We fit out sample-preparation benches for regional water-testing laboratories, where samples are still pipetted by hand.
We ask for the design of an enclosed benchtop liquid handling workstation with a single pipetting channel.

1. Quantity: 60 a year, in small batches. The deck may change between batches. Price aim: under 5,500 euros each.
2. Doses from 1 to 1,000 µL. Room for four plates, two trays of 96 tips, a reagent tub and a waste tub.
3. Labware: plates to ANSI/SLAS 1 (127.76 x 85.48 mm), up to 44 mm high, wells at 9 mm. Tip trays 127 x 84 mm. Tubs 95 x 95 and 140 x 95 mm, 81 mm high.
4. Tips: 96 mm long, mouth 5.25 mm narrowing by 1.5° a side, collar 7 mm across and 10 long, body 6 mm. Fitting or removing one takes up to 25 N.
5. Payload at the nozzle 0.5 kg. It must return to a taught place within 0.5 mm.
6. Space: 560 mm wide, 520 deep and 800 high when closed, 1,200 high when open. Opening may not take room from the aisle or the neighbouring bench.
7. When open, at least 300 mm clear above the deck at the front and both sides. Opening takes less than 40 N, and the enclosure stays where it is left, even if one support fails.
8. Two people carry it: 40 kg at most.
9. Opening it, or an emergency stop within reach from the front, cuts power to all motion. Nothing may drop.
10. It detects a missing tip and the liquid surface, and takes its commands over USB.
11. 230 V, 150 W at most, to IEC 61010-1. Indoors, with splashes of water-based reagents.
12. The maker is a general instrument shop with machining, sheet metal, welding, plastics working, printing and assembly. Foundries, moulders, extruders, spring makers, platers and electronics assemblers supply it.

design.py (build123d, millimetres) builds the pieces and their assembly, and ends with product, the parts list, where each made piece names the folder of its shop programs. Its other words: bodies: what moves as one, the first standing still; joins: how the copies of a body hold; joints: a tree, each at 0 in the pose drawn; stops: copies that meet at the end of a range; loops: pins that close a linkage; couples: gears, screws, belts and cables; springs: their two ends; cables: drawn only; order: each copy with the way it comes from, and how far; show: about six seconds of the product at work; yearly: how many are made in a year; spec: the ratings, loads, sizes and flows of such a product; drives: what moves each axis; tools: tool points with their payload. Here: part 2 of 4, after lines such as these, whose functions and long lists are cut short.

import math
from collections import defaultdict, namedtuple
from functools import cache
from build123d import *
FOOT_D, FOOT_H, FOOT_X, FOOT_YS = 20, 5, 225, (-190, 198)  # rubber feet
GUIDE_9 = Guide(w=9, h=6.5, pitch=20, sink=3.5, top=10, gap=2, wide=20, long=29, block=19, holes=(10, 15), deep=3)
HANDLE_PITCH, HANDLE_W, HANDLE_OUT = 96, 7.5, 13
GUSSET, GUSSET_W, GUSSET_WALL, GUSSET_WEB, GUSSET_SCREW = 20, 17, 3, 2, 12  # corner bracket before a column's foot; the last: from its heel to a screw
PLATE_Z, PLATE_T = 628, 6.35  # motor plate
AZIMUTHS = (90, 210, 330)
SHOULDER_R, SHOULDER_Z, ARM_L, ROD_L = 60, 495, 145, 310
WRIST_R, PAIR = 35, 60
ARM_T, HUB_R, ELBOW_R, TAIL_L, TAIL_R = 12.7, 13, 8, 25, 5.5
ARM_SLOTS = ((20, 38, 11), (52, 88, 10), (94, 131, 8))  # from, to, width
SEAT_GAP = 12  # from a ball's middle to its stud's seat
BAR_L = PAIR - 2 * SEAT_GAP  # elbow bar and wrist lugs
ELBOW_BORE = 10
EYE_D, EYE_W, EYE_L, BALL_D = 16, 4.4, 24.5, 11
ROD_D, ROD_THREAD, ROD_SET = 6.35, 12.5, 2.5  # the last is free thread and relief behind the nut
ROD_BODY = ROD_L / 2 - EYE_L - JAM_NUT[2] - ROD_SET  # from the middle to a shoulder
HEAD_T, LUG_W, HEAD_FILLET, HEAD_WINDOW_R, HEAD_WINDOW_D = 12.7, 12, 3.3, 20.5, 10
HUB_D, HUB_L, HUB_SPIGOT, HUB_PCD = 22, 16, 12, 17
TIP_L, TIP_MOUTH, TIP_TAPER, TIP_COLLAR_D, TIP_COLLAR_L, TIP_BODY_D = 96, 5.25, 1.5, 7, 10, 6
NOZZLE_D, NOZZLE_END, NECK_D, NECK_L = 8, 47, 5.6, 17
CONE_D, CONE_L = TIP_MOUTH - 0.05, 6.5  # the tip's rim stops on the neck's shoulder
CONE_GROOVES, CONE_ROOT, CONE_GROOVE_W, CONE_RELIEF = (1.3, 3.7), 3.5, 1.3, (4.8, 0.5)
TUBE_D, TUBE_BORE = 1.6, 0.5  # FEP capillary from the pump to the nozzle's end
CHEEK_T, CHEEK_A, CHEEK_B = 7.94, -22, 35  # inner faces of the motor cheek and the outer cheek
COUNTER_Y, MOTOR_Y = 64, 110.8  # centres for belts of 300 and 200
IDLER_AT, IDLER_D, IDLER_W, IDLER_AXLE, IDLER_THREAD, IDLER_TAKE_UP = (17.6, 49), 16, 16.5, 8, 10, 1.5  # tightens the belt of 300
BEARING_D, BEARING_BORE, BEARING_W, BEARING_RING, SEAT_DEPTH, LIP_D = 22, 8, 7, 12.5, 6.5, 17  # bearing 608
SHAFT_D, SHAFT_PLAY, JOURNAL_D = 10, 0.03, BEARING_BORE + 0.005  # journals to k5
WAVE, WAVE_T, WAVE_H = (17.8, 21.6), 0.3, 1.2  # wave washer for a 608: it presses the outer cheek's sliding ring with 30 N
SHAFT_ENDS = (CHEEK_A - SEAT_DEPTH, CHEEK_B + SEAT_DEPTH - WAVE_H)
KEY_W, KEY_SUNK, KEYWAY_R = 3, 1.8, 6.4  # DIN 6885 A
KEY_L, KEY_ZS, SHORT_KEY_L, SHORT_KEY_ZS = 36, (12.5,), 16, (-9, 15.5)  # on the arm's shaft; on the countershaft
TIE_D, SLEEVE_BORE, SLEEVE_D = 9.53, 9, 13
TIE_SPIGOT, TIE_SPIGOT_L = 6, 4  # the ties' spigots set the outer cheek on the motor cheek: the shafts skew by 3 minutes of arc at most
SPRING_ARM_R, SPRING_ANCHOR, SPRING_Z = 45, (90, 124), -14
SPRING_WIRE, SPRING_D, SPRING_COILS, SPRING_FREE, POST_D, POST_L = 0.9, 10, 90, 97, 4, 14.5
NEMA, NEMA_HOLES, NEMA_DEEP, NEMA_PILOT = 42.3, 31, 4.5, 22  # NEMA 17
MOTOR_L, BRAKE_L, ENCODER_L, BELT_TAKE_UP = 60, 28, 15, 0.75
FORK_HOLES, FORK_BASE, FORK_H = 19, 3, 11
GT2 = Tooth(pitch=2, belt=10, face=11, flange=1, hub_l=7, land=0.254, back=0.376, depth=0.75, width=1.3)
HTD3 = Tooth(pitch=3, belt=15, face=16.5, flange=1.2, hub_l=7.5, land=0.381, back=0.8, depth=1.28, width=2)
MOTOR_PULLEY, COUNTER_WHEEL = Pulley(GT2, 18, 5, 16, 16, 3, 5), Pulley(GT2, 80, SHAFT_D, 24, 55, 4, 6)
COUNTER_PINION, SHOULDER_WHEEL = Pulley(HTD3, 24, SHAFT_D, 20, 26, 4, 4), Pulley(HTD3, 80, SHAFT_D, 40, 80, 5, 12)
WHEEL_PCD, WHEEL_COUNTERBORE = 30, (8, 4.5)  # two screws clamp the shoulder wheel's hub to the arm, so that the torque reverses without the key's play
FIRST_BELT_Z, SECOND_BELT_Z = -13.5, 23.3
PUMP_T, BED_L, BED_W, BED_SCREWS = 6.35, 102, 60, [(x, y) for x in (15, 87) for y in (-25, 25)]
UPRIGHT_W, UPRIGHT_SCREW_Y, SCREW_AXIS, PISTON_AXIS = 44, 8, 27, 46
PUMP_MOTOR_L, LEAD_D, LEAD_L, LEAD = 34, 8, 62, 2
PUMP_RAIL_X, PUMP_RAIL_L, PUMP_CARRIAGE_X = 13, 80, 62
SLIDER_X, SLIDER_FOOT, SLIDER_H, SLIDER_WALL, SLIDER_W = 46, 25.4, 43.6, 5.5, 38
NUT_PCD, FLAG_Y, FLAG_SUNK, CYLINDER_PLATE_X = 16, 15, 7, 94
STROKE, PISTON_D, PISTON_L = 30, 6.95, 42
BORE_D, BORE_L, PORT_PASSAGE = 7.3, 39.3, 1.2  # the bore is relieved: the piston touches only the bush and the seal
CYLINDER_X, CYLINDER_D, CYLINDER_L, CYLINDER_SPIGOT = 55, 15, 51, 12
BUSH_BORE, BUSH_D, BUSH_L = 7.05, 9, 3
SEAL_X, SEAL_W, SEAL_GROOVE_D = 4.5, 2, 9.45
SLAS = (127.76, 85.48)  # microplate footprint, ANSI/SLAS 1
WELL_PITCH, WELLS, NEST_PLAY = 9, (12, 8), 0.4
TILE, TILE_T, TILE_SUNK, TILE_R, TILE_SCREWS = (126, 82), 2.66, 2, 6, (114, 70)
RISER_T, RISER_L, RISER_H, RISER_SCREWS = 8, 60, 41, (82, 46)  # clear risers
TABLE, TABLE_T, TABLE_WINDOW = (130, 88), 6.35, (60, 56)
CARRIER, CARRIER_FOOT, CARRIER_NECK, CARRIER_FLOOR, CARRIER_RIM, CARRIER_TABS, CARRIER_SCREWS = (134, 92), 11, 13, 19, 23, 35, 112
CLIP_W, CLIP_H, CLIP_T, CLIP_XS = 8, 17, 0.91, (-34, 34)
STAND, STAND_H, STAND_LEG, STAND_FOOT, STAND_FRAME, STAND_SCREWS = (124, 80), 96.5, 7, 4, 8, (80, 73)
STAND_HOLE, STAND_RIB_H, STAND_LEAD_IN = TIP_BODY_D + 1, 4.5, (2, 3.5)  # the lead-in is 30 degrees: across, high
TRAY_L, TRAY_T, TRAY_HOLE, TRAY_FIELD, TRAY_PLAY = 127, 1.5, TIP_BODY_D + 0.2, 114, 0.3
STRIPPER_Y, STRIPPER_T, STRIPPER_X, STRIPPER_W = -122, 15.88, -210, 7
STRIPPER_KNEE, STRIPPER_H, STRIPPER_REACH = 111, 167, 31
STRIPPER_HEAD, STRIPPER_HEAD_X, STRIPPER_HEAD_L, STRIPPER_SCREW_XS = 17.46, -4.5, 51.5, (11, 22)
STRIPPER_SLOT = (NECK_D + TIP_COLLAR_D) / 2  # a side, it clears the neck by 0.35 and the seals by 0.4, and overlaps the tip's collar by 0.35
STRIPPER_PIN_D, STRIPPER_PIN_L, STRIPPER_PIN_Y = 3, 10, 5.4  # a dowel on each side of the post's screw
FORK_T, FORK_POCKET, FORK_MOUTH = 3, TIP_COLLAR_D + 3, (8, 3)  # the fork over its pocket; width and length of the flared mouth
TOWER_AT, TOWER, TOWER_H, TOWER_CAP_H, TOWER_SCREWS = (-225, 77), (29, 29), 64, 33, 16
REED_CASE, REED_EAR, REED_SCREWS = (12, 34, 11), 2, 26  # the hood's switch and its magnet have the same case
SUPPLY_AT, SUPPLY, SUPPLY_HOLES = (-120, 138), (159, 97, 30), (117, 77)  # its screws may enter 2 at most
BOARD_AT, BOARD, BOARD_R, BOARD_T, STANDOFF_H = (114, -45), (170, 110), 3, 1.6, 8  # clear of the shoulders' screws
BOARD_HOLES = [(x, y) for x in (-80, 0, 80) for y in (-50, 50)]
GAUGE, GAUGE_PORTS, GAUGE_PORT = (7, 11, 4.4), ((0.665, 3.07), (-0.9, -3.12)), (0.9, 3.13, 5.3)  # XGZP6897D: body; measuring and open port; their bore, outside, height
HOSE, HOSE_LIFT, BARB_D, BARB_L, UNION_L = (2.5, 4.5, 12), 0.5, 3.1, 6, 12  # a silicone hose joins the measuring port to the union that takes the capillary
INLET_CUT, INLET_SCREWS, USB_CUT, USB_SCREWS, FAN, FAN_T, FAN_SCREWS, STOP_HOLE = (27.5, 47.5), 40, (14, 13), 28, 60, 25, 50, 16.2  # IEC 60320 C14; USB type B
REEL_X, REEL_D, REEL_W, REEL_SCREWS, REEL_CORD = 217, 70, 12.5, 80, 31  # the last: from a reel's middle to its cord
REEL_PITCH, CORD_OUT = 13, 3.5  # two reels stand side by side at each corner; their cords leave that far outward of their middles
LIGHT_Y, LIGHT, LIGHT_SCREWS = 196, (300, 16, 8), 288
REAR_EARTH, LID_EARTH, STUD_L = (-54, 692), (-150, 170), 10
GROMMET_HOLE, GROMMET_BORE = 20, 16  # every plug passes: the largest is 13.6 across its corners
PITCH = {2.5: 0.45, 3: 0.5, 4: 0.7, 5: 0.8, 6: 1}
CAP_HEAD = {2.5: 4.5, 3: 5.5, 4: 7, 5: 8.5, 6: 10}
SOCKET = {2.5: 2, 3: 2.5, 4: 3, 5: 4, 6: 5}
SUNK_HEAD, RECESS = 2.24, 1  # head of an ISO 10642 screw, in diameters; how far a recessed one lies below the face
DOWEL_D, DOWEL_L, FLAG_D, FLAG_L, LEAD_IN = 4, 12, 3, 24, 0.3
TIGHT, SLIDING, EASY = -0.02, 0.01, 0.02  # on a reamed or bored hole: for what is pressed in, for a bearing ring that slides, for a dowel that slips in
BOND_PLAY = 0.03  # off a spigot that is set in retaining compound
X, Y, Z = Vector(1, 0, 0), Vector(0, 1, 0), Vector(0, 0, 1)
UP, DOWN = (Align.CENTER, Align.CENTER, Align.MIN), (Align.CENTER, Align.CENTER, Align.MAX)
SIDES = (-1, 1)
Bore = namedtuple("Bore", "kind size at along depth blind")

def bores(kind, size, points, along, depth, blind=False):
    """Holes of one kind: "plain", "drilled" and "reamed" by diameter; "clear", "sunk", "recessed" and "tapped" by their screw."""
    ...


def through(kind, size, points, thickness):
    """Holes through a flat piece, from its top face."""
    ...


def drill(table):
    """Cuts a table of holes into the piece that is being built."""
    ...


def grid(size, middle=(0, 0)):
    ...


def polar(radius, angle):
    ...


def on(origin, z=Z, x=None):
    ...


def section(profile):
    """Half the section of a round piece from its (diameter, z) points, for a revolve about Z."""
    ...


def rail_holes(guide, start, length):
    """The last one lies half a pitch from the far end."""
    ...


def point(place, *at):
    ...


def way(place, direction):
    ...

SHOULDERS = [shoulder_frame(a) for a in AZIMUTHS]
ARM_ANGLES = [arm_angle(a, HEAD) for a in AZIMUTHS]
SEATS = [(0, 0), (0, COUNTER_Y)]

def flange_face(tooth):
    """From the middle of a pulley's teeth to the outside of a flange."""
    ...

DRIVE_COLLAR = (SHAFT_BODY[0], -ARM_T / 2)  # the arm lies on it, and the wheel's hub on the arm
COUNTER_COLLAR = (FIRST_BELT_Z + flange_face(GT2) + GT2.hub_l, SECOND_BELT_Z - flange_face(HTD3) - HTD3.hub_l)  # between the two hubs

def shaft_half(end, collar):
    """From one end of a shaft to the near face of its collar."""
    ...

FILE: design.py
def make_drive_shaft(collar=DRIVE_COLLAR, key=KEY_L, key_zs=KEY_ZS):
    with BuildPart() as shaft:
        revolve(section(shaft_half(SHAFT_ENDS[0], collar[0]) + shaft_half(SHAFT_ENDS[1], collar[1])[::-1]), Axis.Z)
        with BuildSketch(Plane.YZ.offset(SHAFT_D / 2 - KEY_SUNK)):
            with Locations(*[(0, z) for z in key_zs]):
                SlotOverall(key + 0.2, KEY_W, rotation=90)
        extrude(amount=KEY_W, mode=Mode.SUBTRACT)
    return shaft.part


def make_countershaft():
    return make_drive_shaft(COUNTER_COLLAR, SHORT_KEY_L, SHORT_KEY_ZS)


TIE_L = CHEEK_B - CHEEK_A + 2 * TIE_SPIGOT_L
TIE_HOLES = bores("tapped", 4, [(0, 0, 0)], Z, 13, True) + bores("tapped", 4, [(0, 0, TIE_L)], -Z, 13, True)
TIE_END = [(0, 0), (TIE_SPIGOT - SHAFT_PLAY - 2 * LEAD_IN, 0), (TIE_SPIGOT - SHAFT_PLAY, LEAD_IN), (TIE_SPIGOT - SHAFT_PLAY, TIE_SPIGOT_L),
           (TIE_D - 2 * LEAD_IN, TIE_SPIGOT_L), (TIE_D, TIE_SPIGOT_L + LEAD_IN)]
TIE_PROFILE = TIE_END + [(d, TIE_L - z) for d, z in TIE_END[::-1]]


def make_tie():
    with BuildPart() as tie:
        revolve(section(TIE_PROFILE), Axis.Z)
        drill(TIE_HOLES)
    return tie.part


# ================================================================ arms and head
ARM_HOLES = (through("reamed", SHAFT_D, [(0, 0)], ARM_T) + through("reamed", ELBOW_BORE, [(ARM_L, 0)], ARM_T)
             + through("reamed", FLAG_D + TIGHT, [(-TAIL_L, 0)], ARM_T) + through("tapped", 3, [(SPRING_ARM_R, 0)], ARM_T))
ARM_SET_SCREW = bores("tapped", 4, [(0, HUB_R + 0.1, ARM_T / 2)], -Y, HUB_R - SHAFT_D / 2)
ARM_WHEEL_HOLES = through("tapped", 4, [(s * WHEEL_PCD / 2, 0) for s in SIDES], ARM_T)


def arm_outline():
    with BuildSketch() as outline:
        with BuildLine():
            ends = []
            for x, radius in ((ARM_L, ELBOW_R), (-TAIL_L, TAIL_R)):
                slope = math.degrees(math.acos((HUB_R - radius) / x))
                root, tip = Vector(*polar(HUB_R, slope)), Vector(x, 0) + Vector(*polar(radius, slope))
                Line(root, tip)
                ThreePointArc(tip, (x + math.copysign(radius, x), 0), (tip.X, -tip.Y))
                Line((tip.X, -tip.Y), (root.X, -root.Y))
                ends.append(root)
            for s in SIDES:
                ThreePointArc((ends[0].X, s * ends[0].Y), (0, s * HUB_R), (ends[1].X, s * ends[1].Y))
        make_face()
        for start, end, wide in ARM_SLOTS:
            with Locations(((start + end) / 2, 0)):
                SlotOverall(end - start, wide, mode=Mode.SUBTRACT)
    return outline.sketch


def make_upper_arm():
    with BuildPart() as arm:
        extrude(arm_outline(), amount=ARM_T, dir=Z)
        drill(ARM_HOLES)
        Box(KEY_W, KEYWAY_R, ARM_T, align=(Align.CENTER, Align.MIN, Align.MIN), mode=Mode.SUBTRACT)
        drill(ARM_SET_SCREW + ARM_WHEEL_HOLES)
    return arm.part


ELBOW_HOLES = [b for s in SIDES for b in bores("tapped", 4, [(0, 0, s * BAR_L / 2)], -s * Z, 9.5, True)]
ELBOW_PROFILE = [(0, -BAR_L / 2), (8, -BAR_L / 2), (9, -BAR_L / 2 + 0.5), (9, -ARM_T / 2 - 2), (ELBOW_BORE - BOND_PLAY, -ARM_T / 2), (ELBOW_BORE - BOND_PLAY, ARM_T / 2),
                 (12, ARM_T / 2), (12, ARM_T / 2 + 1.5), (9, ARM_T / 2 + 3), (9, BAR_L / 2 - 0.5), (8, BAR_L / 2), (0, BAR_L / 2)]


def make_elbow_bar():
    with BuildPart() as bar:
        revolve(section(ELBOW_PROFILE), Axis.Z)
        drill(ELBOW_HOLES)
    return bar.part


def rod_profile():
    body, end = ROD_BODY, ROD_BODY + ROD_THREAD
    half = [(ROD_D, body), (4, body), (4, body + 1.5), (5, body + 1.5), (5, end - 0.6), (3.8, end), (0, end)]
    return [(d, -z) for d, z in half[::-1]] + half


def make_rod():
    with BuildPart() as rod:
        revolve(section(rod_profile()), Axis.Z)
    return rod.part


HUB_SCREWS = through("clear", 2.5, [polar(HUB_PCD / 2, a + 60) for a in AZIMUTHS], HEAD_T)
HEAD_BORE = bores("reamed", HUB_SPIGOT, [(0, 0, 0)], Z, HEAD_T)
HEAD_STUD_HOLES = [b for a in AZIMUTHS for s in SIDES for b in bores("tapped", 4, [point(Rot(Z=a), WRIST_R, s * BAR_L / 2, HEAD_T / 2)], way(Rot(Z=a), -s * Y), 9.5, True)]


def head_outline():
    inner, outer = WRIST_R - LUG_W / 2, WRIST_R + LUG_W / 2
    with BuildSketch() as outline:
        Polygon(*[point(Rot(Z=a), x, y * BAR_L / 2, 0) for a in AZIMUTHS for x, y in ((inner, -1), (outer, -1), (outer, 1), (inner, 1))], align=None)
        corners = outline.vertices().sort_by_distance((0, 0, 0))
        fillet(corners[:6], HEAD_FILLET)
        fillet(outline.vertices().sort_by_distance((0, 0, 0))[-6:], 2)
        with PolarLocations(HEAD_WINDOW_R, 3, AZIMUTHS[0]):
            SlotOverall(2 * HEAD_WINDOW_D, HEAD_WINDOW_D, rotation=90, mode=Mode.SUBTRACT)
    return outline.sketch


def make_head_plate():
    with BuildPart() as head:
        extrude(head_outline(), amount=HEAD_T, dir=Z)
        drill(HUB_SCREWS + HEAD_BORE + HEAD_STUD_HOLES)
    return head.part


# The hub's origin is its shoulder under the head plate; the nozzle's is its end.
HUB_SPIGOT_L = HEAD_T - 0.2
HUB_PROFILE = [(NOZZLE_D + 0.6, -HUB_L), (HUB_D - 2, -HUB_L), (HUB_D, 1 - HUB_L), (HUB_D, 0), (HUB_SPIGOT - 0.03, 0), (HUB_SPIGOT - 0.03, HUB_SPIGOT_L - 0.5),
               (HUB_SPIGOT - 1, HUB_SPIGOT_L), (NOZZLE_D, HUB_SPIGOT_L), (NOZZLE_D, 0.3 - HUB_L)]
HUB_HOLES = (bores("tapped", 2.5, [(b.at.X, b.at.Y, 0) for b in HUB_SCREWS], -Z, 8.5, True)
             + bores("tapped", 3, [(0, HUB_D / 2, -HUB_L / 2)], -Y, (HUB_D - NOZZLE_D) / 2 + 0.5))


def make_nozzle_hub():
    with BuildPart() as hub:
        revolve(section(HUB_PROFILE), Axis.Z)
        drill(HUB_HOLES)
    return hub.part


NOZZLE_SHOULDER = NOZZLE_END - HEAD_T / 2 - HUB_L
NOZZLE_L = NOZZLE_END + HEAD_T / 2


def cone_d(z):
    return CONE_D - 2 * (CONE_L - z) * math.tan(math.radians(TIP_TAPER))


NOZZLE_CONE = [(cone_d(0.5) - 0.8, 0), (cone_d(0.5), 0.5), (CONE_D, CONE_L), (NECK_D, CONE_L), (NECK_D, NECK_L), (NOZZLE_D, NECK_L + 3), (NOZZLE_D, NOZZLE_SHOULDER - 2), (11, NOZZLE_SHOULDER - 2)]
NOZZLE_SHANK = [(NOZZLE_D - 0.6, NOZZLE_L), (NOZZLE_D - 0.03, NOZZLE_L - 0.3), (NOZZLE_D - 0.03, NOZZLE_SHOULDER), (11, NOZZLE_SHOULDER)]
NOZZLE_GROOVES = [(CONE_ROOT, z, CONE_GROOVE_W) for z in CONE_GROOVES] + [(CONE_RELIEF[0], CONE_L - CONE_RELIEF[1], CONE_RELIEF[1])]  # root, lower edge, width
NOZZLE_PORT = Bore("tapped", 5, Z * NOZZLE_L, -Z, 6, True)
# The capillary runs on through the fitting, is drawn tight into the fine bore and cut flush with the end: no air but its own lies in the nozzle.
NOZZLE_PASSAGE = ((TUBE_D - 0.05, 15), (3.6, 38.2))  # diameter and depth, from the end and from the top


def make_nozzle():
    with BuildPart() as nozzle:
        revolve(section([(0, 0), *NOZZLE_CONE, *NOZZLE_SHANK[::-1], (0, NOZZLE_L)]), Axis.Z)
        for root, z, wide in NOZZLE_GROOVES:
            revolve(section([(root, z), (NOZZLE_D, z), (NOZZLE_D, z + wide), (root, z + wide)]), Axis.Z, mode=Mode.SUBTRACT)
        (fine, fine_l), (wide, wide_l) = NOZZLE_PASSAGE
        drill(bores("plain", fine, [(0, 0, 0)], Z, fine_l) + bores("plain", wide, [(0, 0, NOZZLE_L)], -Z, wide_l) + [NOZZLE_PORT])
        with Locations((0, 0, NOZZLE_L - wide_l)):  # the drill's point
            Cone(fine / 2, wide / 2, 0.37, align=DOWN, mode=Mode.SUBTRACT)
    return nozzle.part


# ================================================================ pump
UPRIGHT_SCREWS = bores("sunk", 3, [(x + PUMP_T / 2, s * UPRIGHT_SCREW_Y, 0) for x in (0, CYLINDER_PLATE_X) for s in SIDES], Z, PUMP_T)
BED_FIXINGS = through("clear", 3, BED_SCREWS, PUMP_T)
BED_HOLES = UPRIGHT_SCREWS + BED_FIXINGS + through("tapped", 3, [(x, 0) for x in rail_holes(GUIDE_9, PUMP_RAIL_X, PUMP_RAIL_L)], PUMP_T)


def make_pump_bed():
    with BuildPart() as bed:
        with BuildSketch():
            with Locations((BED_L / 2 - 1, 0)):
                RectangleRounded(BED_L + 2, BED_W, 4)
        extrude(amount=PUMP_T)
        drill(BED_HOLES)
    return bed.part


UPRIGHT_FEET = bores("tapped", 3, [(s * UPRIGHT_SCREW_Y, 0, PUMP_T / 2) for s in SIDES], Y, 7, True)
PUMP_MOTOR_SCREWS = through("clear", 3, grid((NEMA_HOLES, NEMA_HOLES), (0, SCREW_AXIS)), PUMP_T)
PUMP_UPRIGHT_HOLES = UPRIGHT_FEET + PUMP_MOTOR_SCREWS + through("plain", NEMA_PILOT + 0.5, [(0, SCREW_AXIS)], PUMP_T)
FLAG_Z = GUIDE_9.top + SLIDER_WALL / 2
CYLINDER_PLATE_HOLES = (UPRIGHT_FEET + bores("reamed", CYLINDER_SPIGOT, [(0, PISTON_AXIS, 0)], Z, PUMP_T)
                        + through("tapped", 3, [(FLAG_Y, FLAG_Z + s * FORK_HOLES / 2) for s in SIDES], PUMP_T)
                        + through("plain", 6.5, [(s * NUT_PCD / 2, SCREW_AXIS) for s in SIDES], PUMP_T))  # a driver reaches the nut's screws through these


def upright_outline(height):
    with BuildSketch() as outline:
        Rectangle(UPRIGHT_W, height, align=(Align.CENTER, Align.MIN))
        fillet(outline.vertices().group_by(Axis.Y)[-1], 5)
    return outline.sketch


def make_pump_upright():
    with BuildPart() as upright:
        extrude(upright_outline(SCREW_AXIS + UPRIGHT_W / 2), amount=PUMP_T)
        drill(PUMP_UPRIGHT_HOLES)
    return upright.part


def make_cylinder_plate():
    with BuildPart() as plate:
        extrude(upright_outline(PISTON_AXIS + CYLINDER_SPIGOT), amount=PUMP_T)
        drill(CYLINDER_PLATE_HOLES)
    return plate.part


# The slider's origin is the heel of its angle, on the carriage. Its sole and the piston's seat are milled square to each other.
SLIDER_SCREWS = bores("clear", 3, [(*p, SLIDER_WALL) for p in grid(GUIDE_9.holes, (PUMP_CARRIAGE_X - SLIDER_X, 0))], -Z, SLIDER_WALL)
NUT_SCREWS = bores("clear", 3, [(SLIDER_WALL, s * NUT_PCD / 2, SCREW_AXIS - GUIDE_9.top) for s in SIDES], -X, SLIDER_WALL)
PISTON_SEAT = (0, 0, PISTON_AXIS - GUIDE_9.top)  # its wide hole lets the bush centre the piston, whose screw is tightened after the cylinder's
SLIDER_HOLES = (SLIDER_SCREWS + NUT_SCREWS + bores("plain", 4, [PISTON_SEAT], X, SLIDER_WALL) + bores("plain", 10.5, [(0, 0, SCREW_AXIS - GUIDE_9.top)], X, SLIDER_WALL)
                + bores("reamed", FLAG_D + TIGHT, [(SLIDER_FOOT, FLAG_Y, SLIDER_WALL / 2)], -X, FLAG_SUNK, True))


def make_pump_slider():
    with BuildPart() as slider:
        Box(SLIDER_FOOT, SLIDER_W, SLIDER_WALL, align=(Align.MIN, Align.CENTER, Align.MIN))
        Box(SLIDER_WALL, SLIDER_W, SLIDER_H, align=(Align.MIN, Align.CENTER, Align.MIN))
        drill(SLIDER_HOLES)
    return slider.part


PISTON_PROFILE = [(0, 0), (PISTON_D - 0.6, 0), (PISTON_D, 0.3), (PISTON_D, PISTON_L - 1.5), (PISTON_D - 1, PISTON_L), (0, PISTON_L)]
PISTON_HOLE = Bore("tapped", 3, Vector(), Z, 8, True)


def make_piston():
    with BuildPart() as piston:
        revolve(section(PISTON_PROFILE), Axis.Z)
        drill([PISTON_HOLE])
    return piston.part


CYLINDER_SHOULDER = CYLINDER_PLATE_X - CYLINDER_X
CYLINDER_PROFILE = [(0, 0), (CYLINDER_D - 1, 0), (CYLINDER_D, 0.5), (CYLINDER_D, CYLINDER_SHOULDER), (CYLINDER_SPIGOT - BOND_PLAY, CYLINDER_SHOULDER),
                    (CYLINDER_SPIGOT - BOND_PLAY, CYLINDER_L - 2), (CYLINDER_SPIGOT - 1, CYLINDER_L), (0, CYLINDER_L)]
CYLINDER_PORT = Bore("tapped", 5, Z * CYLINDER_L, -Z, 5.5, True)
BUSH_SEAT = [(BUSH_D + 2 * LEAD_IN, 0), (BUSH_D, LEAD_IN), (BUSH_D, BUSH_L), (BORE_D, BUSH_L)]


def make_cylinder():
    with BuildPart() as cylinder:
        revolve(section(CYLINDER_PROFILE), Axis.Z)
        drill([CYLINDER_PORT, *bores("plain", PORT_PASSAGE, [(0, 0, 0)], Z, CYLINDER_L)])
        revolve(section([(0, 0), *BUSH_SEAT, (BORE_D, BORE_L), (0, BORE_L + 1.3)]), Axis.Z, mode=Mode.SUBTRACT)  # it ends in the drill's point
        with Locations((0, 0, SEAL_X)):
            Cylinder(SEAL_GROOVE_D / 2, SEAL_W, align=UP, mode=Mode.SUBTRACT)
    return cylinder.part


# ================================================================ deck fittings
TILE_FIXINGS = through("sunk", 3, grid(TILE_SCREWS), TILE_T)
TILE_RISER_SCREWS = bores("sunk", 3, [(*p, 0) for p in grid(RISER_SCREWS)], Z, TILE_T)


def make_nest_tile():
    with BuildPart() as tile:
        with BuildSketch():
            RectangleRounded(*TILE, TILE_R)
        extrude(amount=TILE_T)
        drill(TILE_FIXINGS + TILE_RISER_SCREWS)
    return tile.part


RISER_HOLES = [b for y, along in ((0, Y), (RISER_H, -Y)) for b in bores("tapped", 3, [(s * RISER_SCREWS[1] / 2, y, RISER_T / 2) for s in SIDES], along, 10.5, True)]


def make_nest_riser():
    with BuildPart() as riser:
        Box(RISER_L, RISER_H, RISER_T, align=(Align.CENTER, Align.MIN, Align.MIN))
        drill(RISER_HOLES)
    return riser.part


TABLE_SCREWS = through("sunk", 3, grid(RISER_SCREWS), TABLE_T)
CLIP_HOLES = bores("tapped", 3, [(x, -TABLE[1] / 2, TABLE_T / 2) for x in CLIP_XS], Y, 6.5, True) + bores("tapped", 3, [(TABLE[0] / 2, 0, TABLE_T / 2)], -X, 6.5, True)
CARRIER_HOLES = [(s * CARRIER_SCREWS / 2, s * 20) for s in SIDES]
TABLE_HOLES = TABLE_SCREWS + CLIP_HOLES + through("tapped", 3, CARRIER_HOLES, TABLE_T)


def make_nest_table():
    with BuildPart() as table:
        with BuildSketch():
            RectangleRounded(*TABLE, 2)
            RectangleRounded(*TABLE_WINDOW, 8, mode=Mode.SUBTRACT)
        extrude(amount=TABLE_T)
        drill(TABLE_HOLES)
    return table.part


def make_nest_clip():
    with BuildPart() as clip:
        with BuildSketch():
            with Locations((0, -TABLE_T / 2)):
                RectangleRounded(CLIP_W, CLIP_H, 1.5, align=(Align.CENTER, Align.MIN))
        extrude(amount=CLIP_T)
        drill(through("clear", 3, [(0, 0)], CLIP_T))
    return clip.part


CARRIER_SCREW_Z = CARRIER_FLOOR - 3.5


def make_plate_carrier():
    pocket = (SLAS[0] + 2 * NEST_PLAY, SLAS[1] + 2 * NEST_PLAY, 1.5)
    with BuildPart() as carrier:
        with BuildSketch():
            RectangleRounded(TABLE[0] - 0.4, TABLE[1] - 0.4, 12)
        extrude(amount=CARRIER_FOOT)
        fillet(carrier.edges().group_by(Axis.Z)[-1], 2.5)
        with BuildSketch():
            RectangleRounded(TABLE[0] - 8, TABLE[1] - 8, 8)
        extrude(amount=CARRIER_NECK)
        with BuildSketch(Plane.XY.offset(CARRIER_NECK)):
            RectangleRounded(*CARRIER, 4)
        extrude(amount=CARRIER_TABS - CARRIER_NECK)
        with BuildSketch(Plane.XY.offset(CARRIER_RIM)):  # leaves a tab at each corner
            Rectangle(CARRIER[0] - 32, CARRIER[1])
            Rectangle(CARRIER[0], CARRIER[1] - 32)
        extrude(amount=CARRIER_TABS, mode=Mode.SUBTRACT)
        with BuildSketch(Plane.XY.offset(CARRIER_FLOOR)):  # takes the ANSI/SLAS footprint
            RectangleRounded(*pocket)
        extrude(amount=CARRIER_TABS, mode=Mode.SUBTRACT)
        with BuildSketch(Plane.XY.offset(CARRIER_TABS - 3)):  # lead-in
            RectangleRounded(*pocket)
        extrude(amount=3, taper=-20, mode=Mode.SUBTRACT)
        with BuildSketch():
            RectangleRounded(CARRIER_SCREWS - 12, TABLE[1] - 16, 6)
        extrude(amount=CARRIER_FLOOR, mode=Mode.SUBTRACT)
        with Locations(*[(x, y, CARRIER_FLOOR) for x, y in CARRIER_HOLES]):
            CounterBoreHole(1.8, 3.2, CARRIER_FLOOR - CARRIER_SCREW_Z)
    return carrier.part


def make_tip_stand():
    inner = (STAND[0] - 2 * STAND_LEG, STAND[1] - 2 * STAND_LEG)
    (across, high), end, side = STAND_LEAD_IN, STAND[0] / 2, STAND[1] / 2
    rib, top = TRAY_FIELD / 2 + TRAY_PLAY, STAND_H + STAND_RIB_H
    with BuildPart() as stand:
        with BuildSketch():
            with GridLocations(STAND[0] - STAND_LEG, STAND[1] - STAND_LEG, 2, 2):
                RectangleRounded(STAND_LEG, STAND_LEG, 1.5)
        extrude(amount=STAND_H)
        with BuildSketch():
            RectangleRounded(*STAND, 1.5)
            Rectangle(*inner, mode=Mode.SUBTRACT)
        extrude(amount=STAND_FOOT)
        with BuildSketch(Plane.XY.offset(STAND_H)):
            RectangleRounded(*STAND, 1.5)
            with GridLocations(WELL_PITCH, WELL_PITCH, *WELLS):  # a grid under the tray bears the force with which a tip is picked up
                Circle(STAND_HOLE / 2, mode=Mode.SUBTRACT)
        extrude(amount=-STAND_FRAME)
        with BuildSketch(Plane.YZ):  # the long edges lead the tray's skirts on
            Polygon((side, STAND_H - high), (side, STAND_H), (side - across, STAND_H), align=None)
            mirror(about=Plane.YZ)
        extrude(amount=end, both=True, mode=Mode.SUBTRACT)
        with BuildSketch(Plane.XZ):  # two ribs lead the tray in and locate it lengthwise
            Polygon((rib, STAND_H), (end, STAND_H), (end, top), (rib + across, top), (rib, top - high), align=None)
            mirror(about=Plane.YZ)
        extrude(amount=side / 2, both=True)
        drill(through("plain", 3.6, grid(STAND_SCREWS), STAND_FOOT))
    return stand.part


# The stripper's origin is the heel of its post; the post lies with the product's z along its y.
STRIPPER_SLANT = Plane((STRIPPER_W, STRIPPER_KNEE, STRIPPER_T / 2), x_dir=(STRIPPER_REACH - STRIPPER_W, STRIPPER_H - STRIPPER_KNEE, 0),
                       z_dir=(STRIPPER_H - STRIPPER_KNEE, STRIPPER_W - STRIPPER_REACH, 0))
STRIPPER_RECESS = (6, 50, 8, 3)  # from and to along the slant, width, depth
STRIPPER_POST_HOLES = (bores("tapped", 5, [(STRIPPER_W / 2, 0, STRIPPER_T / 2)], Y, 14, True)
                       + bores("reamed", STRIPPER_PIN_D + EASY, [(STRIPPER_W / 2, 0, STRIPPER_T / 2 + s * STRIPPER_PIN_Y) for s in SIDES], Y, STRIPPER_PIN_L / 2 + 1, True)
                       + bores("tapped", 3, [(x, STRIPPER_H, STRIPPER_T / 2) for x in STRIPPER_SCREW_XS], -Y, 8.5, True))


def make_stripper_post():
    """Its foot and its top are milled in one set-up."""
    start, end, wide, deep = STRIPPER_RECESS
    with BuildPart() as post:
        with BuildSketch():
            Polygon((0, 0), (STRIPPER_W, 0), (STRIPPER_W, STRIPPER_KNEE), (STRIPPER_REACH, STRIPPER_H), (0, STRIPPER_H), align=None)
        extrude(amount=STRIPPER_T)
        with BuildSketch(STRIPPER_SLANT):
            with Locations(((start + end) / 2, 0)):
                SlotOverall(end - start, wide)
        extrude(amount=-deep, mode=Mode.SUBTRACT)
        drill(STRIPPER_POST_HOLES)
    return post.part


STRIPPER_HEAD_HOLES = through("sunk", 3, [(x, 0) for x in STRIPPER_SCREW_XS], STRIPPER_HEAD)
STRIPPER_END, STRIPPER_SLOT_L = STRIPPER_HEAD_X + STRIPPER_HEAD_L, 12
FORK_X, FORK_Z = STRIPPER_END - STRIPPER_SLOT_L + STRIPPER_SLOT / 2, STRIPPER_HEAD - FORK_T  # where the nozzle stands; the level face that the collar meets


def make_stripper_head():
    (mouth, flare), half = FORK_MOUTH, STRIPPER_SLOT / 2
    with BuildPart() as head:
        with BuildSketch(Plane.XZ):
            Polygon((STRIPPER_HEAD_X, 0), (STRIPPER_REACH, 0), (STRIPPER_END, STRIPPER_END - STRIPPER_REACH), (STRIPPER_END, STRIPPER_HEAD), (STRIPPER_HEAD_X, STRIPPER_HEAD), align=None)
        extrude(amount=STRIPPER_HEAD / 2, both=True)
        with BuildSketch():  # passes the nozzle's neck and seals, and holds the tip's collar back
            with Locations((STRIPPER_END, 0)):
                SlotOverall(2 * STRIPPER_SLOT_L, STRIPPER_SLOT)
            Polygon((STRIPPER_END - flare, -half), (STRIPPER_END, -mouth / 2), (STRIPPER_END, mouth / 2), (STRIPPER_END - flare, half), align=None)
        extrude(amount=STRIPPER_HEAD, mode=Mode.SUBTRACT)
        with BuildSketch():  # the collar enters this pocket, and is pushed straight down by its level ceiling
            with Locations((STRIPPER_END, 0)):
                SlotCenterToCenter(2 * (STRIPPER_END - FORK_X), FORK_POCKET)
        extrude(amount=FORK_Z, mode=Mode.SUBTRACT)
        drill(STRIPPER_HEAD_HOLES)
    return head.part


TIP_SENSOR, TIP_SENSOR_Z, TOWER_WALL, TOWER_LAP, TOWER_SCREW_Z, TOWER_LEAD_Z = (20, 18, 10), 84, 2.5, 12, 56.5, 26
INSERT_D, INSERT_L = 4, 6  # heat-set insert M3
TOWER_HOLES = (bores("plain", INSERT_D, [(0, s * TOWER_SCREWS / 2, 0) for s in SIDES], Z, 12)
               + bores("plain", INSERT_D, [(TOWER_WALL - TOWER[0] / 2, s * TOWER_SCREWS / 2, TOWER_SCREW_Z) for s in SIDES], X, 8.5))
TOWER_CAP_SCREWS = bores("sunk", 3, [(-TOWER[0] / 2, s * TOWER_SCREWS / 2, TOWER_SCREW_Z) for s in SIDES], X, TOWER_WALL)


def make_sensor_tower():
    core = TOWER[0] - 2 * TOWER_WALL - 0.5
    with BuildPart() as tower:
        with BuildSketch():
            RectangleRounded(*TOWER, 1.5)
        extrude(amount=TOWER_H)
        with Locations((-TOWER[0] / 2, 0, TOWER_H - TOWER_LAP)):  # rebate for the cap's tongue
            Box(TOWER_WALL, TOWER[1], TOWER_LAP, align=(Align.MIN, Align.CENTER, Align.MIN), mode=Mode.SUBTRACT)
        Box(core, core, TIP_SENSOR_Z + 6, align=UP)
        with Locations((2, 0, TIP_SENSOR_Z)):  # the sensor's pocket
            Box(TIP_SENSOR[0] + 0.4, TIP_SENSOR[1] + 0.5, TIP_SENSOR[2], align=UP, mode=Mode.SUBTRACT)
        with Locations((3, 0, TOWER_LEAD_Z - 12)):  # its lead's way
            Cylinder(4, TIP_SENSOR_Z, align=UP, mode=Mode.SUBTRACT)
            Box(8, TOWER[1], 22, align=(Align.CENTER, Align.MIN, Align.MIN), mode=Mode.SUBTRACT)
        drill(TOWER_HOLES)
    return tower.part

def make_sensor_cap():
    inside = TOWER[0] - 2 * TOWER_WALL
    with BuildPart() as cap:
        with BuildSketch(Plane.XY.offset(TOWER_H)):
            RectangleRounded(*TOWER, 1.5)
        extrude(amount=TOWER_CAP_H)
        chamfer(cap.edges().group_by(Axis.Z)[-1], 1)
        with Locations((0, 0, TOWER_H)):
            Box(inside, inside, TIP_SENSOR_Z + TIP_SENSOR[2] + 0.3 - TOWER_H, align=UP, mode=Mode.SUBTRACT)
        with Locations((-TOWER[0] / 2, 0, TOWER_H)):
            Box(TOWER_WALL, TOWER[1] - 3, TOWER_LAP - 0.3, align=(Align.MIN, Align.CENTER, Align.MAX))
        with Locations((TOWER[0] / 2, 0, TIP_SENSOR_Z + TIP_SENSOR[2] / 2)):
            Box(2 * TOWER_WALL, 17, 6, mode=Mode.SUBTRACT)
        drill(TOWER_CAP_SCREWS)
    return cap.part


def make_control_board():
    with BuildPart() as board:
        with BuildSketch():
            RectangleRounded(*BOARD, BOARD_R)
        extrude(amount=BOARD_T)
        drill(through("plain", 3.2, BOARD_HOLES, BOARD_T))
    return board.part


def spring_ends(k):
    """Where the balance spring of arm k meets its two posts."""
    low, high = point(SHOULDERS[k] * Rot(Z=ARM_ANGLES[k]), SPRING_ARM_R, 0, SPRING_Z), point(SHOULDERS[k], *SPRING_ANCHOR, SPRING_Z)
    along = (high - low).normalized()
    return low + along * POST_D / 2, high - along * POST_D / 2


def make_balance_spring(k=0):
    low, high = spring_ends(k)
    with BuildPart() as spring:
        with BuildSketch():
            Circle(SPRING_D / 2)
            Circle(SPRING_D / 2 - SPRING_WIRE, mode=Mode.SUBTRACT)
        extrude(amount=(high - low).length)
    return spring.part


# ================================================================ bought pieces
def hex_socket(z, across, depth):
    with Locations((0, 0, z)):
        add(Solid.extrude(Face(Wire.make_polygon([polar(across / math.sqrt(3), 60 * k) for k in range(6)])), -Z * depth), mode=Mode.SUBTRACT)


def hexagon(across):
    with BuildSketch() as flats:
        RegularPolygon(across / 2, 6, major_radius=False)
    return flats.sketch


def shank(size, length):
    tip = 0.6 * PITCH[size]
    return [(size, tip - length), (size - 2 * tip, -length), (0, -length)]


def make_cap_screw(size, length):  # ISO 4762
    head = CAP_HEAD[size]
    with BuildPart() as screw:
        revolve(section([(0, size), (0.9 * head, size), (head, 0.9 * size), (head, 0), (size, 0), *shank(size, length)]), Axis.Z)
        hex_socket(size, SOCKET[size], 0.55 * size)
    return screw.part


def make_button_screw(size, length):  # ISO 7380
    head, high = 0.95 * size, 0.55 * size
    with BuildPart() as screw:
        with BuildSketch(Plane.XZ):
            with BuildLine():
                Polyline((head, 0.15 * high), (head, 0), (size / 2, 0), *[(d / 2, z) for d, z in shank(size, length)], (0, high), (0.4 * head, high))
                ThreePointArc((0.4 * head, high), (0.75 * head, 0.68 * high), (head, 0.15 * high))
            make_face()
        revolve(axis=Axis.Z)
        hex_socket(high, SOCKET[size - 1] if size > 3 else 2, 0.6 * high)
    return screw.part


def make_sunk_screw(size, length):  # ISO 10642
    head = SUNK_HEAD * size
    with BuildPart() as screw:
        revolve(section([(0, 0), (head, 0), (size, (size - head) / 2), *shank(size, length)]), Axis.Z)
        hex_socket(0, SOCKET[size - 1] if size > 3 else 2, 0.44 * size)
    return screw.part


def make_set_screw(size, length):  # ISO 4026
    with BuildPart() as screw:
        revolve(section([(0, 0), (size, 0), *shank(size, length)]), Axis.Z)
        hex_socket(0, size / 2, 0.4 * length)
    return screw.part


def make_nut(size, across, high):  # ISO 4032
    with BuildPart() as nut:
        extrude(hexagon(across), amount=high)
        Hole(size / 2)
    return nut.part


def make_dowel(size, length):  # ISO 2338
    with BuildPart() as dowel:
        Cylinder(size / 2, length, align=UP)
        chamfer(dowel.edges().filter_by(GeomType.CIRCLE), 0.1 * size)
    return dowel.part


def make_ring(bore, outside, high):
    with BuildPart() as ring:
        with BuildSketch():
            Circle(outside / 2)
            Circle(bore / 2, mode=Mode.SUBTRACT)
        extrude(amount=high)
    return ring.part


def make_insert():
    with BuildPart() as insert:
        Cylinder(INSERT_D / 2, INSERT_L, align=DOWN)
        Hole(1.5)
    return insert.part


def make_bearing_outer():
    with BuildPart() as ring:
        Cylinder(BEARING_D / 2, BEARING_W, align=UP)
        chamfer(ring.edges().filter_by(GeomType.CIRCLE), 0.3)
        Hole(BEARING_RING / 2 + 0.1)
        with Locations((0, 0, 0), (0, 0, BEARING_W)):  # the seals lie below the ring's faces
            Cylinder(BEARING_D / 2 - 1.5, 0.6, mode=Mode.SUBTRACT)
    return ring.part


def make_o_ring(bore, cord):
    with BuildPart() as ring:
        Torus((bore + cord) / 2, cord / 2)
    return ring.part


def make_key(length):
    with BuildPart() as key:
        with BuildSketch(Plane.YZ):
            SlotOverall(length, KEY_W, rotation=90)
        extrude(amount=KEY_W)
    return key.part


def make_foot():
    with BuildPart() as foot:
        Cone(0.42 * FOOT_D, FOOT_D / 2, FOOT_H, align=DOWN)
    return foot.part


GUSSET_HOLES = bores("clear", 4, [(0, -GUSSET_SCREW, GUSSET_WALL)], -Z, GUSSET_WALL) + bores("clear", 4, [(0, -GUSSET_WALL, GUSSET_SCREW)], Y, GUSSET_WALL)


def make_corner_bracket():
    """Its heel is the origin; one leg lies along -y, the other stands up."""
    with BuildPart() as bracket:
        with BuildSketch(Plane.YZ):
            Polygon((0, 0), (0, GUSSET), (-GUSSET_WALL, GUSSET), (-GUSSET, GUSSET_WALL), (-GUSSET, 0), align=None)
        extrude(amount=GUSSET_W / 2, both=True)
        with Locations((0, -GUSSET_WALL, GUSSET_WALL)):
            Box(GUSSET_W - 2 * GUSSET_WEB, GUSSET, GUSSET, align=(Align.CENTER, Align.MAX, Align.MIN), mode=Mode.SUBTRACT)
        drill(GUSSET_HOLES)
    return bracket.part


def make_grommet():
    lip, barb = GROMMET_HOLE + 4, GROMMET_HOLE + 1.4
    with BuildPart() as grommet:
        revolve(section([(GROMMET_BORE, -2), (GROMMET_HOLE - 1, -2), (barb, 0), (GROMMET_HOLE, 0), (GROMMET_HOLE, PLATE_T), (lip, PLATE_T), (lip, PLATE_T + 1.5), (GROMMET_BORE, PLATE_T + 1.5)]), Axis.Z)
    return grommet.part


def rail_section(guide, play):
    w, waist, h = guide.w / 2 + play, 0.42 * guide.w + play, guide.h
    half = [(w, -play), (w, 0.45 * h), (waist, 0.58 * h), (waist, 0.68 * h), (w, 0.8 * h), (w, 0.95 * h + play), (w - 0.05 * h, h + play)]
    with BuildSketch(Plane.YZ) as outline:
        Polygon(*half, *[(-y, z) for y, z in half[::-1]], align=None)
    return outline.sketch


def make_rail(guide, length):
    with BuildPart() as rail:
        extrude(rail_section(guide, 0), amount=length, dir=X)
        with Locations(*[(x, 0, guide.h) for x in rail_holes(guide, 0, length)]):
            CounterBoreHole(1.75, 3, guide.sink)
    return rail.part


@cache
def make_carriage(guide):
    with BuildPart() as carriage:
        with Locations((0, 0, guide.gap)):
            Box(guide.block, guide.wide, guide.top - guide.gap, align=UP)
            chamfer(carriage.edges().filter_by(Axis.X).group_by(Axis.Z)[-1], 0.4)
            Box(guide.long, 0.97 * guide.wide, 0.95 * (guide.top - guide.gap), align=UP)
        extrude(rail_section(guide, 0.15), amount=guide.long, both=True, mode=Mode.SUBTRACT)
        with Locations(*[(x, y, guide.top) for x, y in grid(guide.holes)]):
            Cylinder(1.5, guide.deep, align=DOWN, mode=Mode.SUBTRACT)
    return carriage.part


HANDLE_THREAD = 9


def make_handle():
    with BuildPart() as handle:
        with BuildSketch(Plane.XZ) as bow:
            Rectangle(HANDLE_PITCH + HANDLE_W, HANDLE_OUT, align=(Align.CENTER, Align.MIN))
            fillet(bow.vertices().group_by(Axis.Y)[-1], 1.5)
            Rectangle(HANDLE_PITCH - HANDLE_W, HANDLE_OUT - 4.5, align=(Align.CENTER, Align.MIN), mode=Mode.SUBTRACT)
        extrude(amount=HANDLE_W / 2, both=True)
        with GridLocations(HANDLE_PITCH, 0, 2, 1):
            Cylinder(1.5, HANDLE_THREAD, align=UP, mode=Mode.SUBTRACT)
    return handle.part


def motor_slice(top, high):
    with BuildSketch(Plane.XY.offset(top - high)) as outline:
        Rectangle(NEMA, NEMA)
        chamfer(outline.vertices(), 4.5)
    return outline.sketch


def make_motor_caps(length, shaft):
    with BuildPart() as caps:
        extrude(motor_slice(0, 8), amount=8)
        extrude(motor_slice(9 - length, 9), amount=9)
        Cylinder(NEMA_PILOT / 2, 2, align=UP)
        with Locations((0, 0, 2)):
            Cylinder(shaft / 2 + 0.1, 9, align=DOWN, mode=Mode.SUBTRACT)
        with GridLocations(NEMA_HOLES, NEMA_HOLES, 2, 2):
            Cylinder(1.5, NEMA_DEEP, align=DOWN, mode=Mode.SUBTRACT)
        with Locations((0, -NEMA / 2, 4.5 - length)):  # socket for the motor's plug
            Box(16, 8, 6)
    return caps.part


def make_motor_stator(length):
    with BuildPart() as stator:
        extrude(motor_slice(-8, length - 17), amount=length - 17)
    return stator.part


def make_motor_brake():
    with BuildPart() as brake:
        extrude(motor_slice(-MOTOR_L, BRAKE_L), amount=BRAKE_L)
        with Locations((0, -NEMA / 2, -MOTOR_L - BRAKE_L / 2)):  # its socket
            Box(8, 8, 6)
    return brake.part


def make_motor_encoder():
    with BuildPart() as encoder:
        extrude(motor_slice(-MOTOR_L - BRAKE_L, ENCODER_L), amount=ENCODER_L)
        chamfer(encoder.edges().group_by(Axis.Z)[0], 1.5)
        with Locations((0, -NEMA / 2, -MOTOR_L - BRAKE_L - ENCODER_L / 2)):  # its socket
            Box(14, 8, 6)
    return encoder.part


def make_motor_shaft():
    with BuildPart() as shaft:
        revolve(section([(0, -6.8), (5, -6.8), (5, 23.7), (4.4, 24), (0, 24)]), Axis.Z)
        with Locations((2, 0, 3)):
            Box(1, 5, 21, align=(Align.MIN, Align.CENTER, Align.MIN), mode=Mode.SUBTRACT)
    return shaft.part


def make_lead_screw():
    with BuildPart() as screw:
        revolve(section([(0, -6.8), (LEAD_D, -6.8), (LEAD_D, LEAD_L - 0.8), (LEAD_D - 1.6, LEAD_L), (0, LEAD_L)]), Axis.Z)
    return screw.part


def make_lead_nut():
    with BuildPart() as nut:
        revolve(section([(LEAD_D + 0.1, -5), (10.2, -5), (10.2, -3.5), (22, -3.5), (22, 0), (10.2, 0), (10.2, 10), (LEAD_D + 0.1, 10)]), Axis.Z)
        with PolarLocations(NUT_PCD / 2, 4):
            Cylinder(1.5, 3.5, align=DOWN, mode=Mode.SUBTRACT)
    return nut.part


def pitch_radius(pulley):
    return pulley.teeth * pulley.tooth.pitch / (2 * math.pi)


def hub_middle(pulley):
    return -pulley.tooth.face / 2 - pulley.tooth.flange - pulley.tooth.hub_l / 2


def make_pulley(pulley):
    """The middle of its teeth lies on z = 0, the hub below, keyway and set screw toward +x."""
    tooth, outside = pulley.tooth, pitch_radius(pulley) - pulley.tooth.land
    with BuildPart() as wheel:
        step, gap = 360 / pulley.teeth, math.degrees(tooth.width / 2 / outside)
        edges = []
        for angle in [k * step for k in range(pulley.teeth)]:
            edges.append(Edge.make_three_point_arc(polar(outside, angle - gap), polar(outside - tooth.depth, angle), polar(outside, angle + gap)))
            edges.append(Edge.make_three_point_arc(polar(outside, angle + gap), polar(outside, angle + step / 2), polar(outside, angle + step - gap)))
        extrude(Face(Wire(edges)), amount=tooth.face / 2, both=True)
        with Locations(*[(0, 0, s * (tooth.face + tooth.flange) / 2) for s in SIDES]):
            Cylinder(pulley.rim / 2, tooth.flange)
        with Locations((0, 0, hub_middle(pulley))):
            Cylinder(pulley.hub / 2, tooth.hub_l)
            Cylinder(pulley.screw / 2, pulley.hub, rotation=(0, 90, 0), align=UP, mode=Mode.SUBTRACT)
        Hole(pulley.bore / 2)
        if pulley.bore == SHAFT_D:
            Box(KEYWAY_R, KEY_W, 3 * tooth.face, align=(Align.MIN, Align.CENTER, Align.CENTER), mode=Mode.SUBTRACT)
    return wheel.part


WHEEL_SCREWS = bores("clear", 4, [(0, s * WHEEL_PCD / 2, flange_face(HTD3) - WHEEL_COUNTERBORE[1]) for s in SIDES], -Z, 2 * flange_face(HTD3) + HTD3.hub_l)


def make_shoulder_wheel():
    with BuildPart() as wheel:
        add(make_pulley(SHOULDER_WHEEL))
        drill(WHEEL_SCREWS + bores("plain", WHEEL_COUNTERBORE[0], [bore.at for bore in WHEEL_SCREWS], Z, WHEEL_COUNTERBORE[1]))
    return wheel.part


def belt_line(wheels, out):
    """A loop counter-clockwise round (centre, radius) wheels, grown by out. A wheel on the belt's back has a negative radius."""
    wheels = [(Vector(centre), radius + out) for centre, radius in wheels]
    pairs = list(zip(wheels, wheels[1:] + wheels[:1]))
    normals = [math.degrees(math.atan2((d - c).Y, (d - c).X) - math.acos((r - q) / (d - c).length)) for (c, r), (d, q) in pairs]
    edges = []
    for ((c, r), (d, q)), before, after in zip(pairs, normals[-1:] + normals, normals):
        wrap = (after - before) % 360 - 360 * (r < 0)
        edges.append(Edge.make_three_point_arc(*[c + Vector(*polar(r, before + wrap * t)) for t in (0, 0.5, 1)]))
        edges.append(Edge.make_line(c + Vector(*polar(r, after)), d + Vector(*polar(q, after))))
    return Wire(edges)


def make_belt(tooth, *wheels):
    pitch_line = belt_line(wheels, 0)
    count, inside = round(pitch_line.length / tooth.pitch), []
    for k in range(count):
        for along, depth in ((0.15, 0), (0.35, 0.9), (0.65, 0.9), (0.85, 0)):
            at = (k + along) / count
            inside.append(pitch_line.position_at(at) + Z.cross(pitch_line.tangent_at(at)) * (tooth.land + depth * tooth.depth))
    with BuildPart() as belt:
        extrude(Face(belt_line(wheels, tooth.back), [Wire.make_polygon(inside)]), amount=tooth.belt / 2, both=True)
    return belt.part


def make_motor_belt():
    return make_belt(GT2, (SEATS[1], pitch_radius(COUNTER_WHEEL)), ((0, MOTOR_Y), pitch_radius(MOTOR_PULLEY)))


def make_shoulder_belt():
    return make_belt(HTD3, (SEATS[0], pitch_radius(SHOULDER_WHEEL)), (IDLER_AT, -IDLER_D / 2 - HTD3.back), (SEATS[1], pitch_radius(COUNTER_PINION)))


def make_idler_axle():
    """Its shoulder lies on the cheek, at z = 0."""
    near = CHEEK_B - SECOND_BELT_Z - IDLER_W / 2 - 0.3
    far = near + IDLER_W + 0.6
    with BuildPart() as axle:
        revolve(section([(5, 0), (12, 0), (12, near), (IDLER_AXLE, near), (IDLER_AXLE, far), (11, far), (11, far + 1), (0, far + 1), (0, IDLER_THREAD), (5, IDLER_THREAD)]), Axis.Z)
    return axle.part


def make_wave_washer():
    rise = (WAVE_H - WAVE_T) / 2
    rims = [Edge.make_spline([(*polar(d / 2, a), rise + rise * math.cos(math.radians(3 * a))) for a in range(0, 360, 10)], periodic=True) for d in WAVE]
    with BuildPart() as washer:
        extrude(Face.make_surface_from_curves(*rims), amount=WAVE_T, dir=Z)
    return washer.part


def make_clinch_stud():
    with BuildPart() as stud:
        revolve(section([(0, 0), (4, 0), *shank(4, STUD_L)]), Axis.Z)
        mirror(about=Plane.XY, mode=Mode.REPLACE)
    return stud.part


def make_cable_tie(wide, high, radius):
    """Drawn shut round a bundle, with its head toward +y."""
    with BuildPart() as tie:
        with BuildSketch():
            RectangleRounded(wide + 2, high + 2, radius + 1)
            RectangleRounded(wide, high, radius, mode=Mode.SUBTRACT)
        extrude(amount=1.25, both=True)
        with Locations((0, high / 2, 0)):
            Box(5, 3.6, 4.7, align=(Align.CENTER, Align.MIN, Align.CENTER))
    return tie.part


def make_cable_clip():
    with BuildPart() as clip:
        Box(12, 12, 1, align=UP)
        with BuildSketch(Plane.XZ):
            Polygon((-3.4, 0), (-2.4, 0), (-2.4, 4.6), (1.6, 4.6), (2.4, 2.8), (3.3, 3.2), (2.3, 5.6), (-3.4, 5.6), align=None)
        extrude(amount=3, both=True)
    return clip.part


def make_rod_end_eye():
    with BuildPart() as eye:
        Cylinder(EYE_D / 2, EYE_W, rotation=(0, 90, 0))
        fillet(eye.edges().filter_by(GeomType.CIRCLE), 0.8)
        revolve(section([(0, 6.5), (3.8, 6.5), (8, 13), (8, EYE_L), (5, EYE_L), (5, EYE_L - 10), (0, EYE_L - 10)]), Axis.Z)
        with Locations(*[(s * 4, 0, EYE_L) for s in SIDES]):  # flats for a spanner of 7
            Box(1, 8, 4, align=DOWN, mode=Mode.SUBTRACT)
        Sphere(BALL_D / 2 + 0.03, mode=Mode.SUBTRACT)
    return eye.part


def make_rod_end_ball():
    with BuildPart() as ball:
        Sphere(BALL_D / 2)
        revolve(section([(0, 0), (4, 0), (4, -6.5), (6.8, 2.5 - SEAT_GAP), (6.8, -SEAT_GAP), (4, -SEAT_GAP), *shank(4, SEAT_GAP + 8)]), Axis.Z)
        extrude(hexagon(7).moved(Pos(Z=-SEAT_GAP)), amount=2.5)
    return ball.part


def make_spring_post():
    with BuildPart() as post:
        revolve(section([(0, POST_L), (7, POST_L), (7, POST_L - 1.2), (POST_D, POST_L - 1.2), (POST_D, 8.5), (2.6, 8.5), (2.6, 7.1), (POST_D, 7.1), (POST_D, 0), (3, 0), *shank(3, 6)]), Axis.Z)
        extrude(hexagon(5.5), amount=2.5)
    return post.part


def make_fork_sensor():
    with BuildPart() as fork:
        with BuildSketch():
            SlotOverall(FORK_HOLES + 6, 7)
            with GridLocations(FORK_HOLES, 0, 2, 1):
                Circle(1.6, mode=Mode.SUBTRACT)
        extrude(amount=FORK_BASE)
        with GridLocations(9, 0, 2, 1):
            Box(4, 7, FORK_H, align=UP)
    return fork.part


def make_air_fitting(branch=False):
    with BuildPart() as fitting:
        long, way_r = 24 if branch else 12, TUBE_D / 2 + 0.05
        revolve(section([(0, long), (6, long), (7, long - 1), (7, 0), (5, 0), *shank(5, 4)]), Axis.Z)
        extrude(hexagon(8), amount=3)
        if branch:
            with Locations(on((0, 0, 12), X)):
                Cylinder(3.5, 12, align=UP)
                Cylinder(way_r, 12, align=UP, mode=Mode.SUBTRACT)
        Hole(way_r)
    return fitting.part


def make_pressure_sensor():
    (long, wide, high), (bore, outside, port_l) = GAUGE, GAUGE_PORT
    with BuildPart() as sensor:
        Box(long, wide, high, align=UP)
        with GridLocations(0, 2.54, 1, 4):  # its eight leads
            Box(long + 3.4, 0.5, 0.25, align=UP)
        with Locations(*[(x, y, high) for x, y in GAUGE_PORTS]):
            Cylinder(outside / 2, port_l, align=UP)
            Cylinder(bore / 2, port_l, align=UP, mode=Mode.SUBTRACT)
    return sensor.part


def make_reducing_union():
    """The barb points down from its origin; the nut above closes a ferrule on the capillary."""
    with BuildPart() as union:
        revolve(section([(0, UNION_L), (6, UNION_L), (7, UNION_L - 1), (7, 0), (BARB_D - 0.4, 0), (BARB_D - 0.4, 2 - BARB_L), (BARB_D, 2 - BARB_L), (HOSE[0] - 0.2, -BARB_L), (0, -BARB_L)]), Axis.Z)
        extrude(hexagon(8), amount=3)
        Hole(GAUGE_PORT[0] / 2)
        with Locations((0, 0, 2)):
            Cylinder(TUBE_D / 2 + 0.05, UNION_L, align=UP, mode=Mode.SUBTRACT)
    return union.part


def make_spring_reel():
    with BuildPart() as reel:
        with BuildSketch():
            RectangleRounded(REEL_W, REEL_SCREWS + 9, 3)
            with GridLocations(0, REEL_SCREWS, 1, 2):
                Circle(2.25, mode=Mode.SUBTRACT)
        extrude(amount=3)
        Box(REEL_W, REEL_D, REEL_D / 2 + 3, align=UP)
        with Locations(on((0, 0, REEL_D / 2 + 3), X)):
            Cylinder(REEL_D / 2, REEL_W)
        with Locations(*[(s * CORD_OUT, REEL_CORD, 0) for s in SIDES]):  # the cord's ways
            Cylinder(1.5, 10, align=UP, mode=Mode.SUBTRACT)
    return reel.part


def make_eyelet(bore):
    with BuildPart() as eyelet:
        with BuildSketch():
            Circle(bore)
            Rectangle(3, bore + 8, align=(Align.CENTER, Align.MIN))
            Circle(bore / 2 + 0.1, mode=Mode.SUBTRACT)
        extrude(amount=1)
    return eyelet.part


def make_power_supply():
    long, wide, high = SUPPLY
    with BuildPart() as supply:
        with Locations((-8.5, 0)):
            Box(long - 17, wide, high, align=UP)
            with Locations((0, 0, high)):
                with GridLocations(8, 0, 16, 1):
                    Box(3, wide - 20, 2, mode=Mode.SUBTRACT)
        Box(long, wide, 1.5, align=UP)
        with Locations((long / 2 - 9.5, -12)):  # seven terminals under their cover
            Box(15, 68, high - 13, align=UP)
            with GridLocations(0, 9.5, 1, 8):
                Box(15, 1.5, high - 5, align=UP)
            with Locations((0, 0, high - 5)):
                Box(15, 68, 1.2, align=UP)
        with GridLocations(*SUPPLY_HOLES, 2, 2):
            Cylinder(1.5, 2.5, align=UP, mode=Mode.SUBTRACT)
    return supply.part


def make_standoff():
    with BuildPart() as standoff:
        extrude(hexagon(5.5), amount=STANDOFF_H)
        revolve(section([(0, 0), (3, 0), *shank(3, 6)]), Axis.Z)
        with Locations((0, 0, STANDOFF_H)):
            Cylinder(1.5, 6, align=DOWN, mode=Mode.SUBTRACT)
    return standoff.part


def make_mains_inlet():
    with BuildPart() as inlet:
        with BuildSketch():
            RectangleRounded(31, 51.5, 2)
            SlotOverall(INLET_SCREWS + 10, 12)
        extrude(amount=3)
        with BuildSketch():
            RectangleRounded(INLET_CUT[0] - 0.4, INLET_CUT[1] - 0.4, 2.3)
        extrude(amount=-24)
        with BuildSketch(Plane.XY.offset(3)):
            with Locations((0, -13.5)):
                Polygon((-12.3, -8.3), (12.3, -8.3), (12.3, 3.3), (7.3, 8.3), (-7.3, 8.3), (-12.3, 3.3), align=None)
        extrude(amount=-16.5, mode=Mode.SUBTRACT)
        with Locations((-7, -15.5, -14), (7, -15.5, -14), (0, -11.5, -14)):  # pins
            Box(2, 4, 15.5, align=UP)
        with Locations((0, 14, 3)):  # rocker
            Box(18, 12, 2.5, align=UP)
        with Locations((0, 0.3, 3)):  # fuse drawer
            Box(23, 7, 0.8, align=UP)
        with Locations((-4, 14, -24), (4, 14, -24), (0, -11.5, -24)):  # tabs
            Box(0.8, 4.8, 8, align=DOWN)
        drill(through("sunk", 3, [(s * INLET_SCREWS / 2, 0) for s in SIDES], 3))
    return inlet.part


def make_usb_socket():
    with BuildPart() as socket:
        with BuildSketch():
            SlotOverall(USB_SCREWS + 9, 12)
            with GridLocations(USB_SCREWS, 0, 2, 1):
                Circle(1.5, mode=Mode.SUBTRACT)
        extrude(amount=8)
        Box(18, 16, 30, align=UP)
        Box(8.5, 7.8, 9, align=UP, mode=Mode.SUBTRACT)
    return socket.part


def make_fan_frame():
    with BuildPart() as frame:
        with BuildSketch(Plane.XY, Plane.XY.offset(FAN_T - 4)):
            RectangleRounded(FAN, FAN, 4.2)
        extrude(amount=4)
        Cylinder(FAN / 2 - 0.2, FAN_T, align=UP)
        Cylinder(28.5, FAN_T, align=UP, mode=Mode.SUBTRACT)
        Cylinder(15.5, 3, align=UP)
        with PolarLocations(22, 3, -90):
            Box(15, 3.8, 3, align=UP)
        with GridLocations(FAN_SCREWS, FAN_SCREWS, 2, 2):
            Cylinder(4, FAN_T, align=UP)
            Cylinder(2.15, FAN_T, align=UP, mode=Mode.SUBTRACT)
    return frame.part


def make_fan_rotor():
    with BuildPart() as rotor:
        with Locations((0, 0, 3.4)):
            Cylinder(15.5, FAN_T - 4, align=UP)
        with Locations(*[Rot(Z=360 * k / 7) * Pos(20, 0, 14) * Rot(X=55) for k in range(7)]):
            Box(13, 20, 1)
    return rotor.part


def make_stop_body():
    with BuildPart() as body:
        revolve(section([(0, -9.5), (16, -9.5), (16, 0), (20, 0), (20, 5), (13.4, 5), (13.4, -4), (0, -4)]), Axis.Z)
    return body.part


def make_stop_head():
    with BuildPart() as head:
        with Locations((0, 0, 13)):
            Cylinder(15, 14, align=UP)
        fillet(head.edges().group_by(Axis.Z)[-1], 7)
        with Locations((0, 0, 4.2)):
            Cylinder(6.55, 9, align=UP)
    return head.part


def make_stop_contacts():
    with BuildPart() as contacts:
        with Locations((0, 0, -9.5)):
            Box(20, 20, 6, align=DOWN)
            Box(17.3, 17.8, 18.5, align=DOWN)
            with GridLocations(8.8, 13, 2, 2):
                Box(2.8, 0.5, 24.5, align=DOWN)
    return contacts.part


def make_light_bar():
    long, wide, high = LIGHT
    with BuildPart() as bar:
        Box(long, wide, 2, align=UP)
        with BuildSketch(Plane.YZ):
            Trapezoid(wide, high, 70, align=(Align.CENTER, Align.MIN))
        extrude(amount=long / 2 - 12, both=True)
        with GridLocations(LIGHT_SCREWS, 0, 2, 1):
            Hole(1.7)
    return bar.part


def make_reed_switch():
    wide, long, high = REED_CASE
    with BuildPart() as switch:
        Box(wide, long, REED_EAR, align=UP)
        Box(wide, REED_SCREWS - 7, high, align=UP)
        with GridLocations(0, REED_SCREWS, 1, 2):
            Hole(1.7)
    return switch.part


def make_case(long, wide, high):
    with BuildPart() as case:
        Box(long, wide, high, align=UP)
        fillet(case.edges().filter_by(Axis.Z), 1)
    return case.part
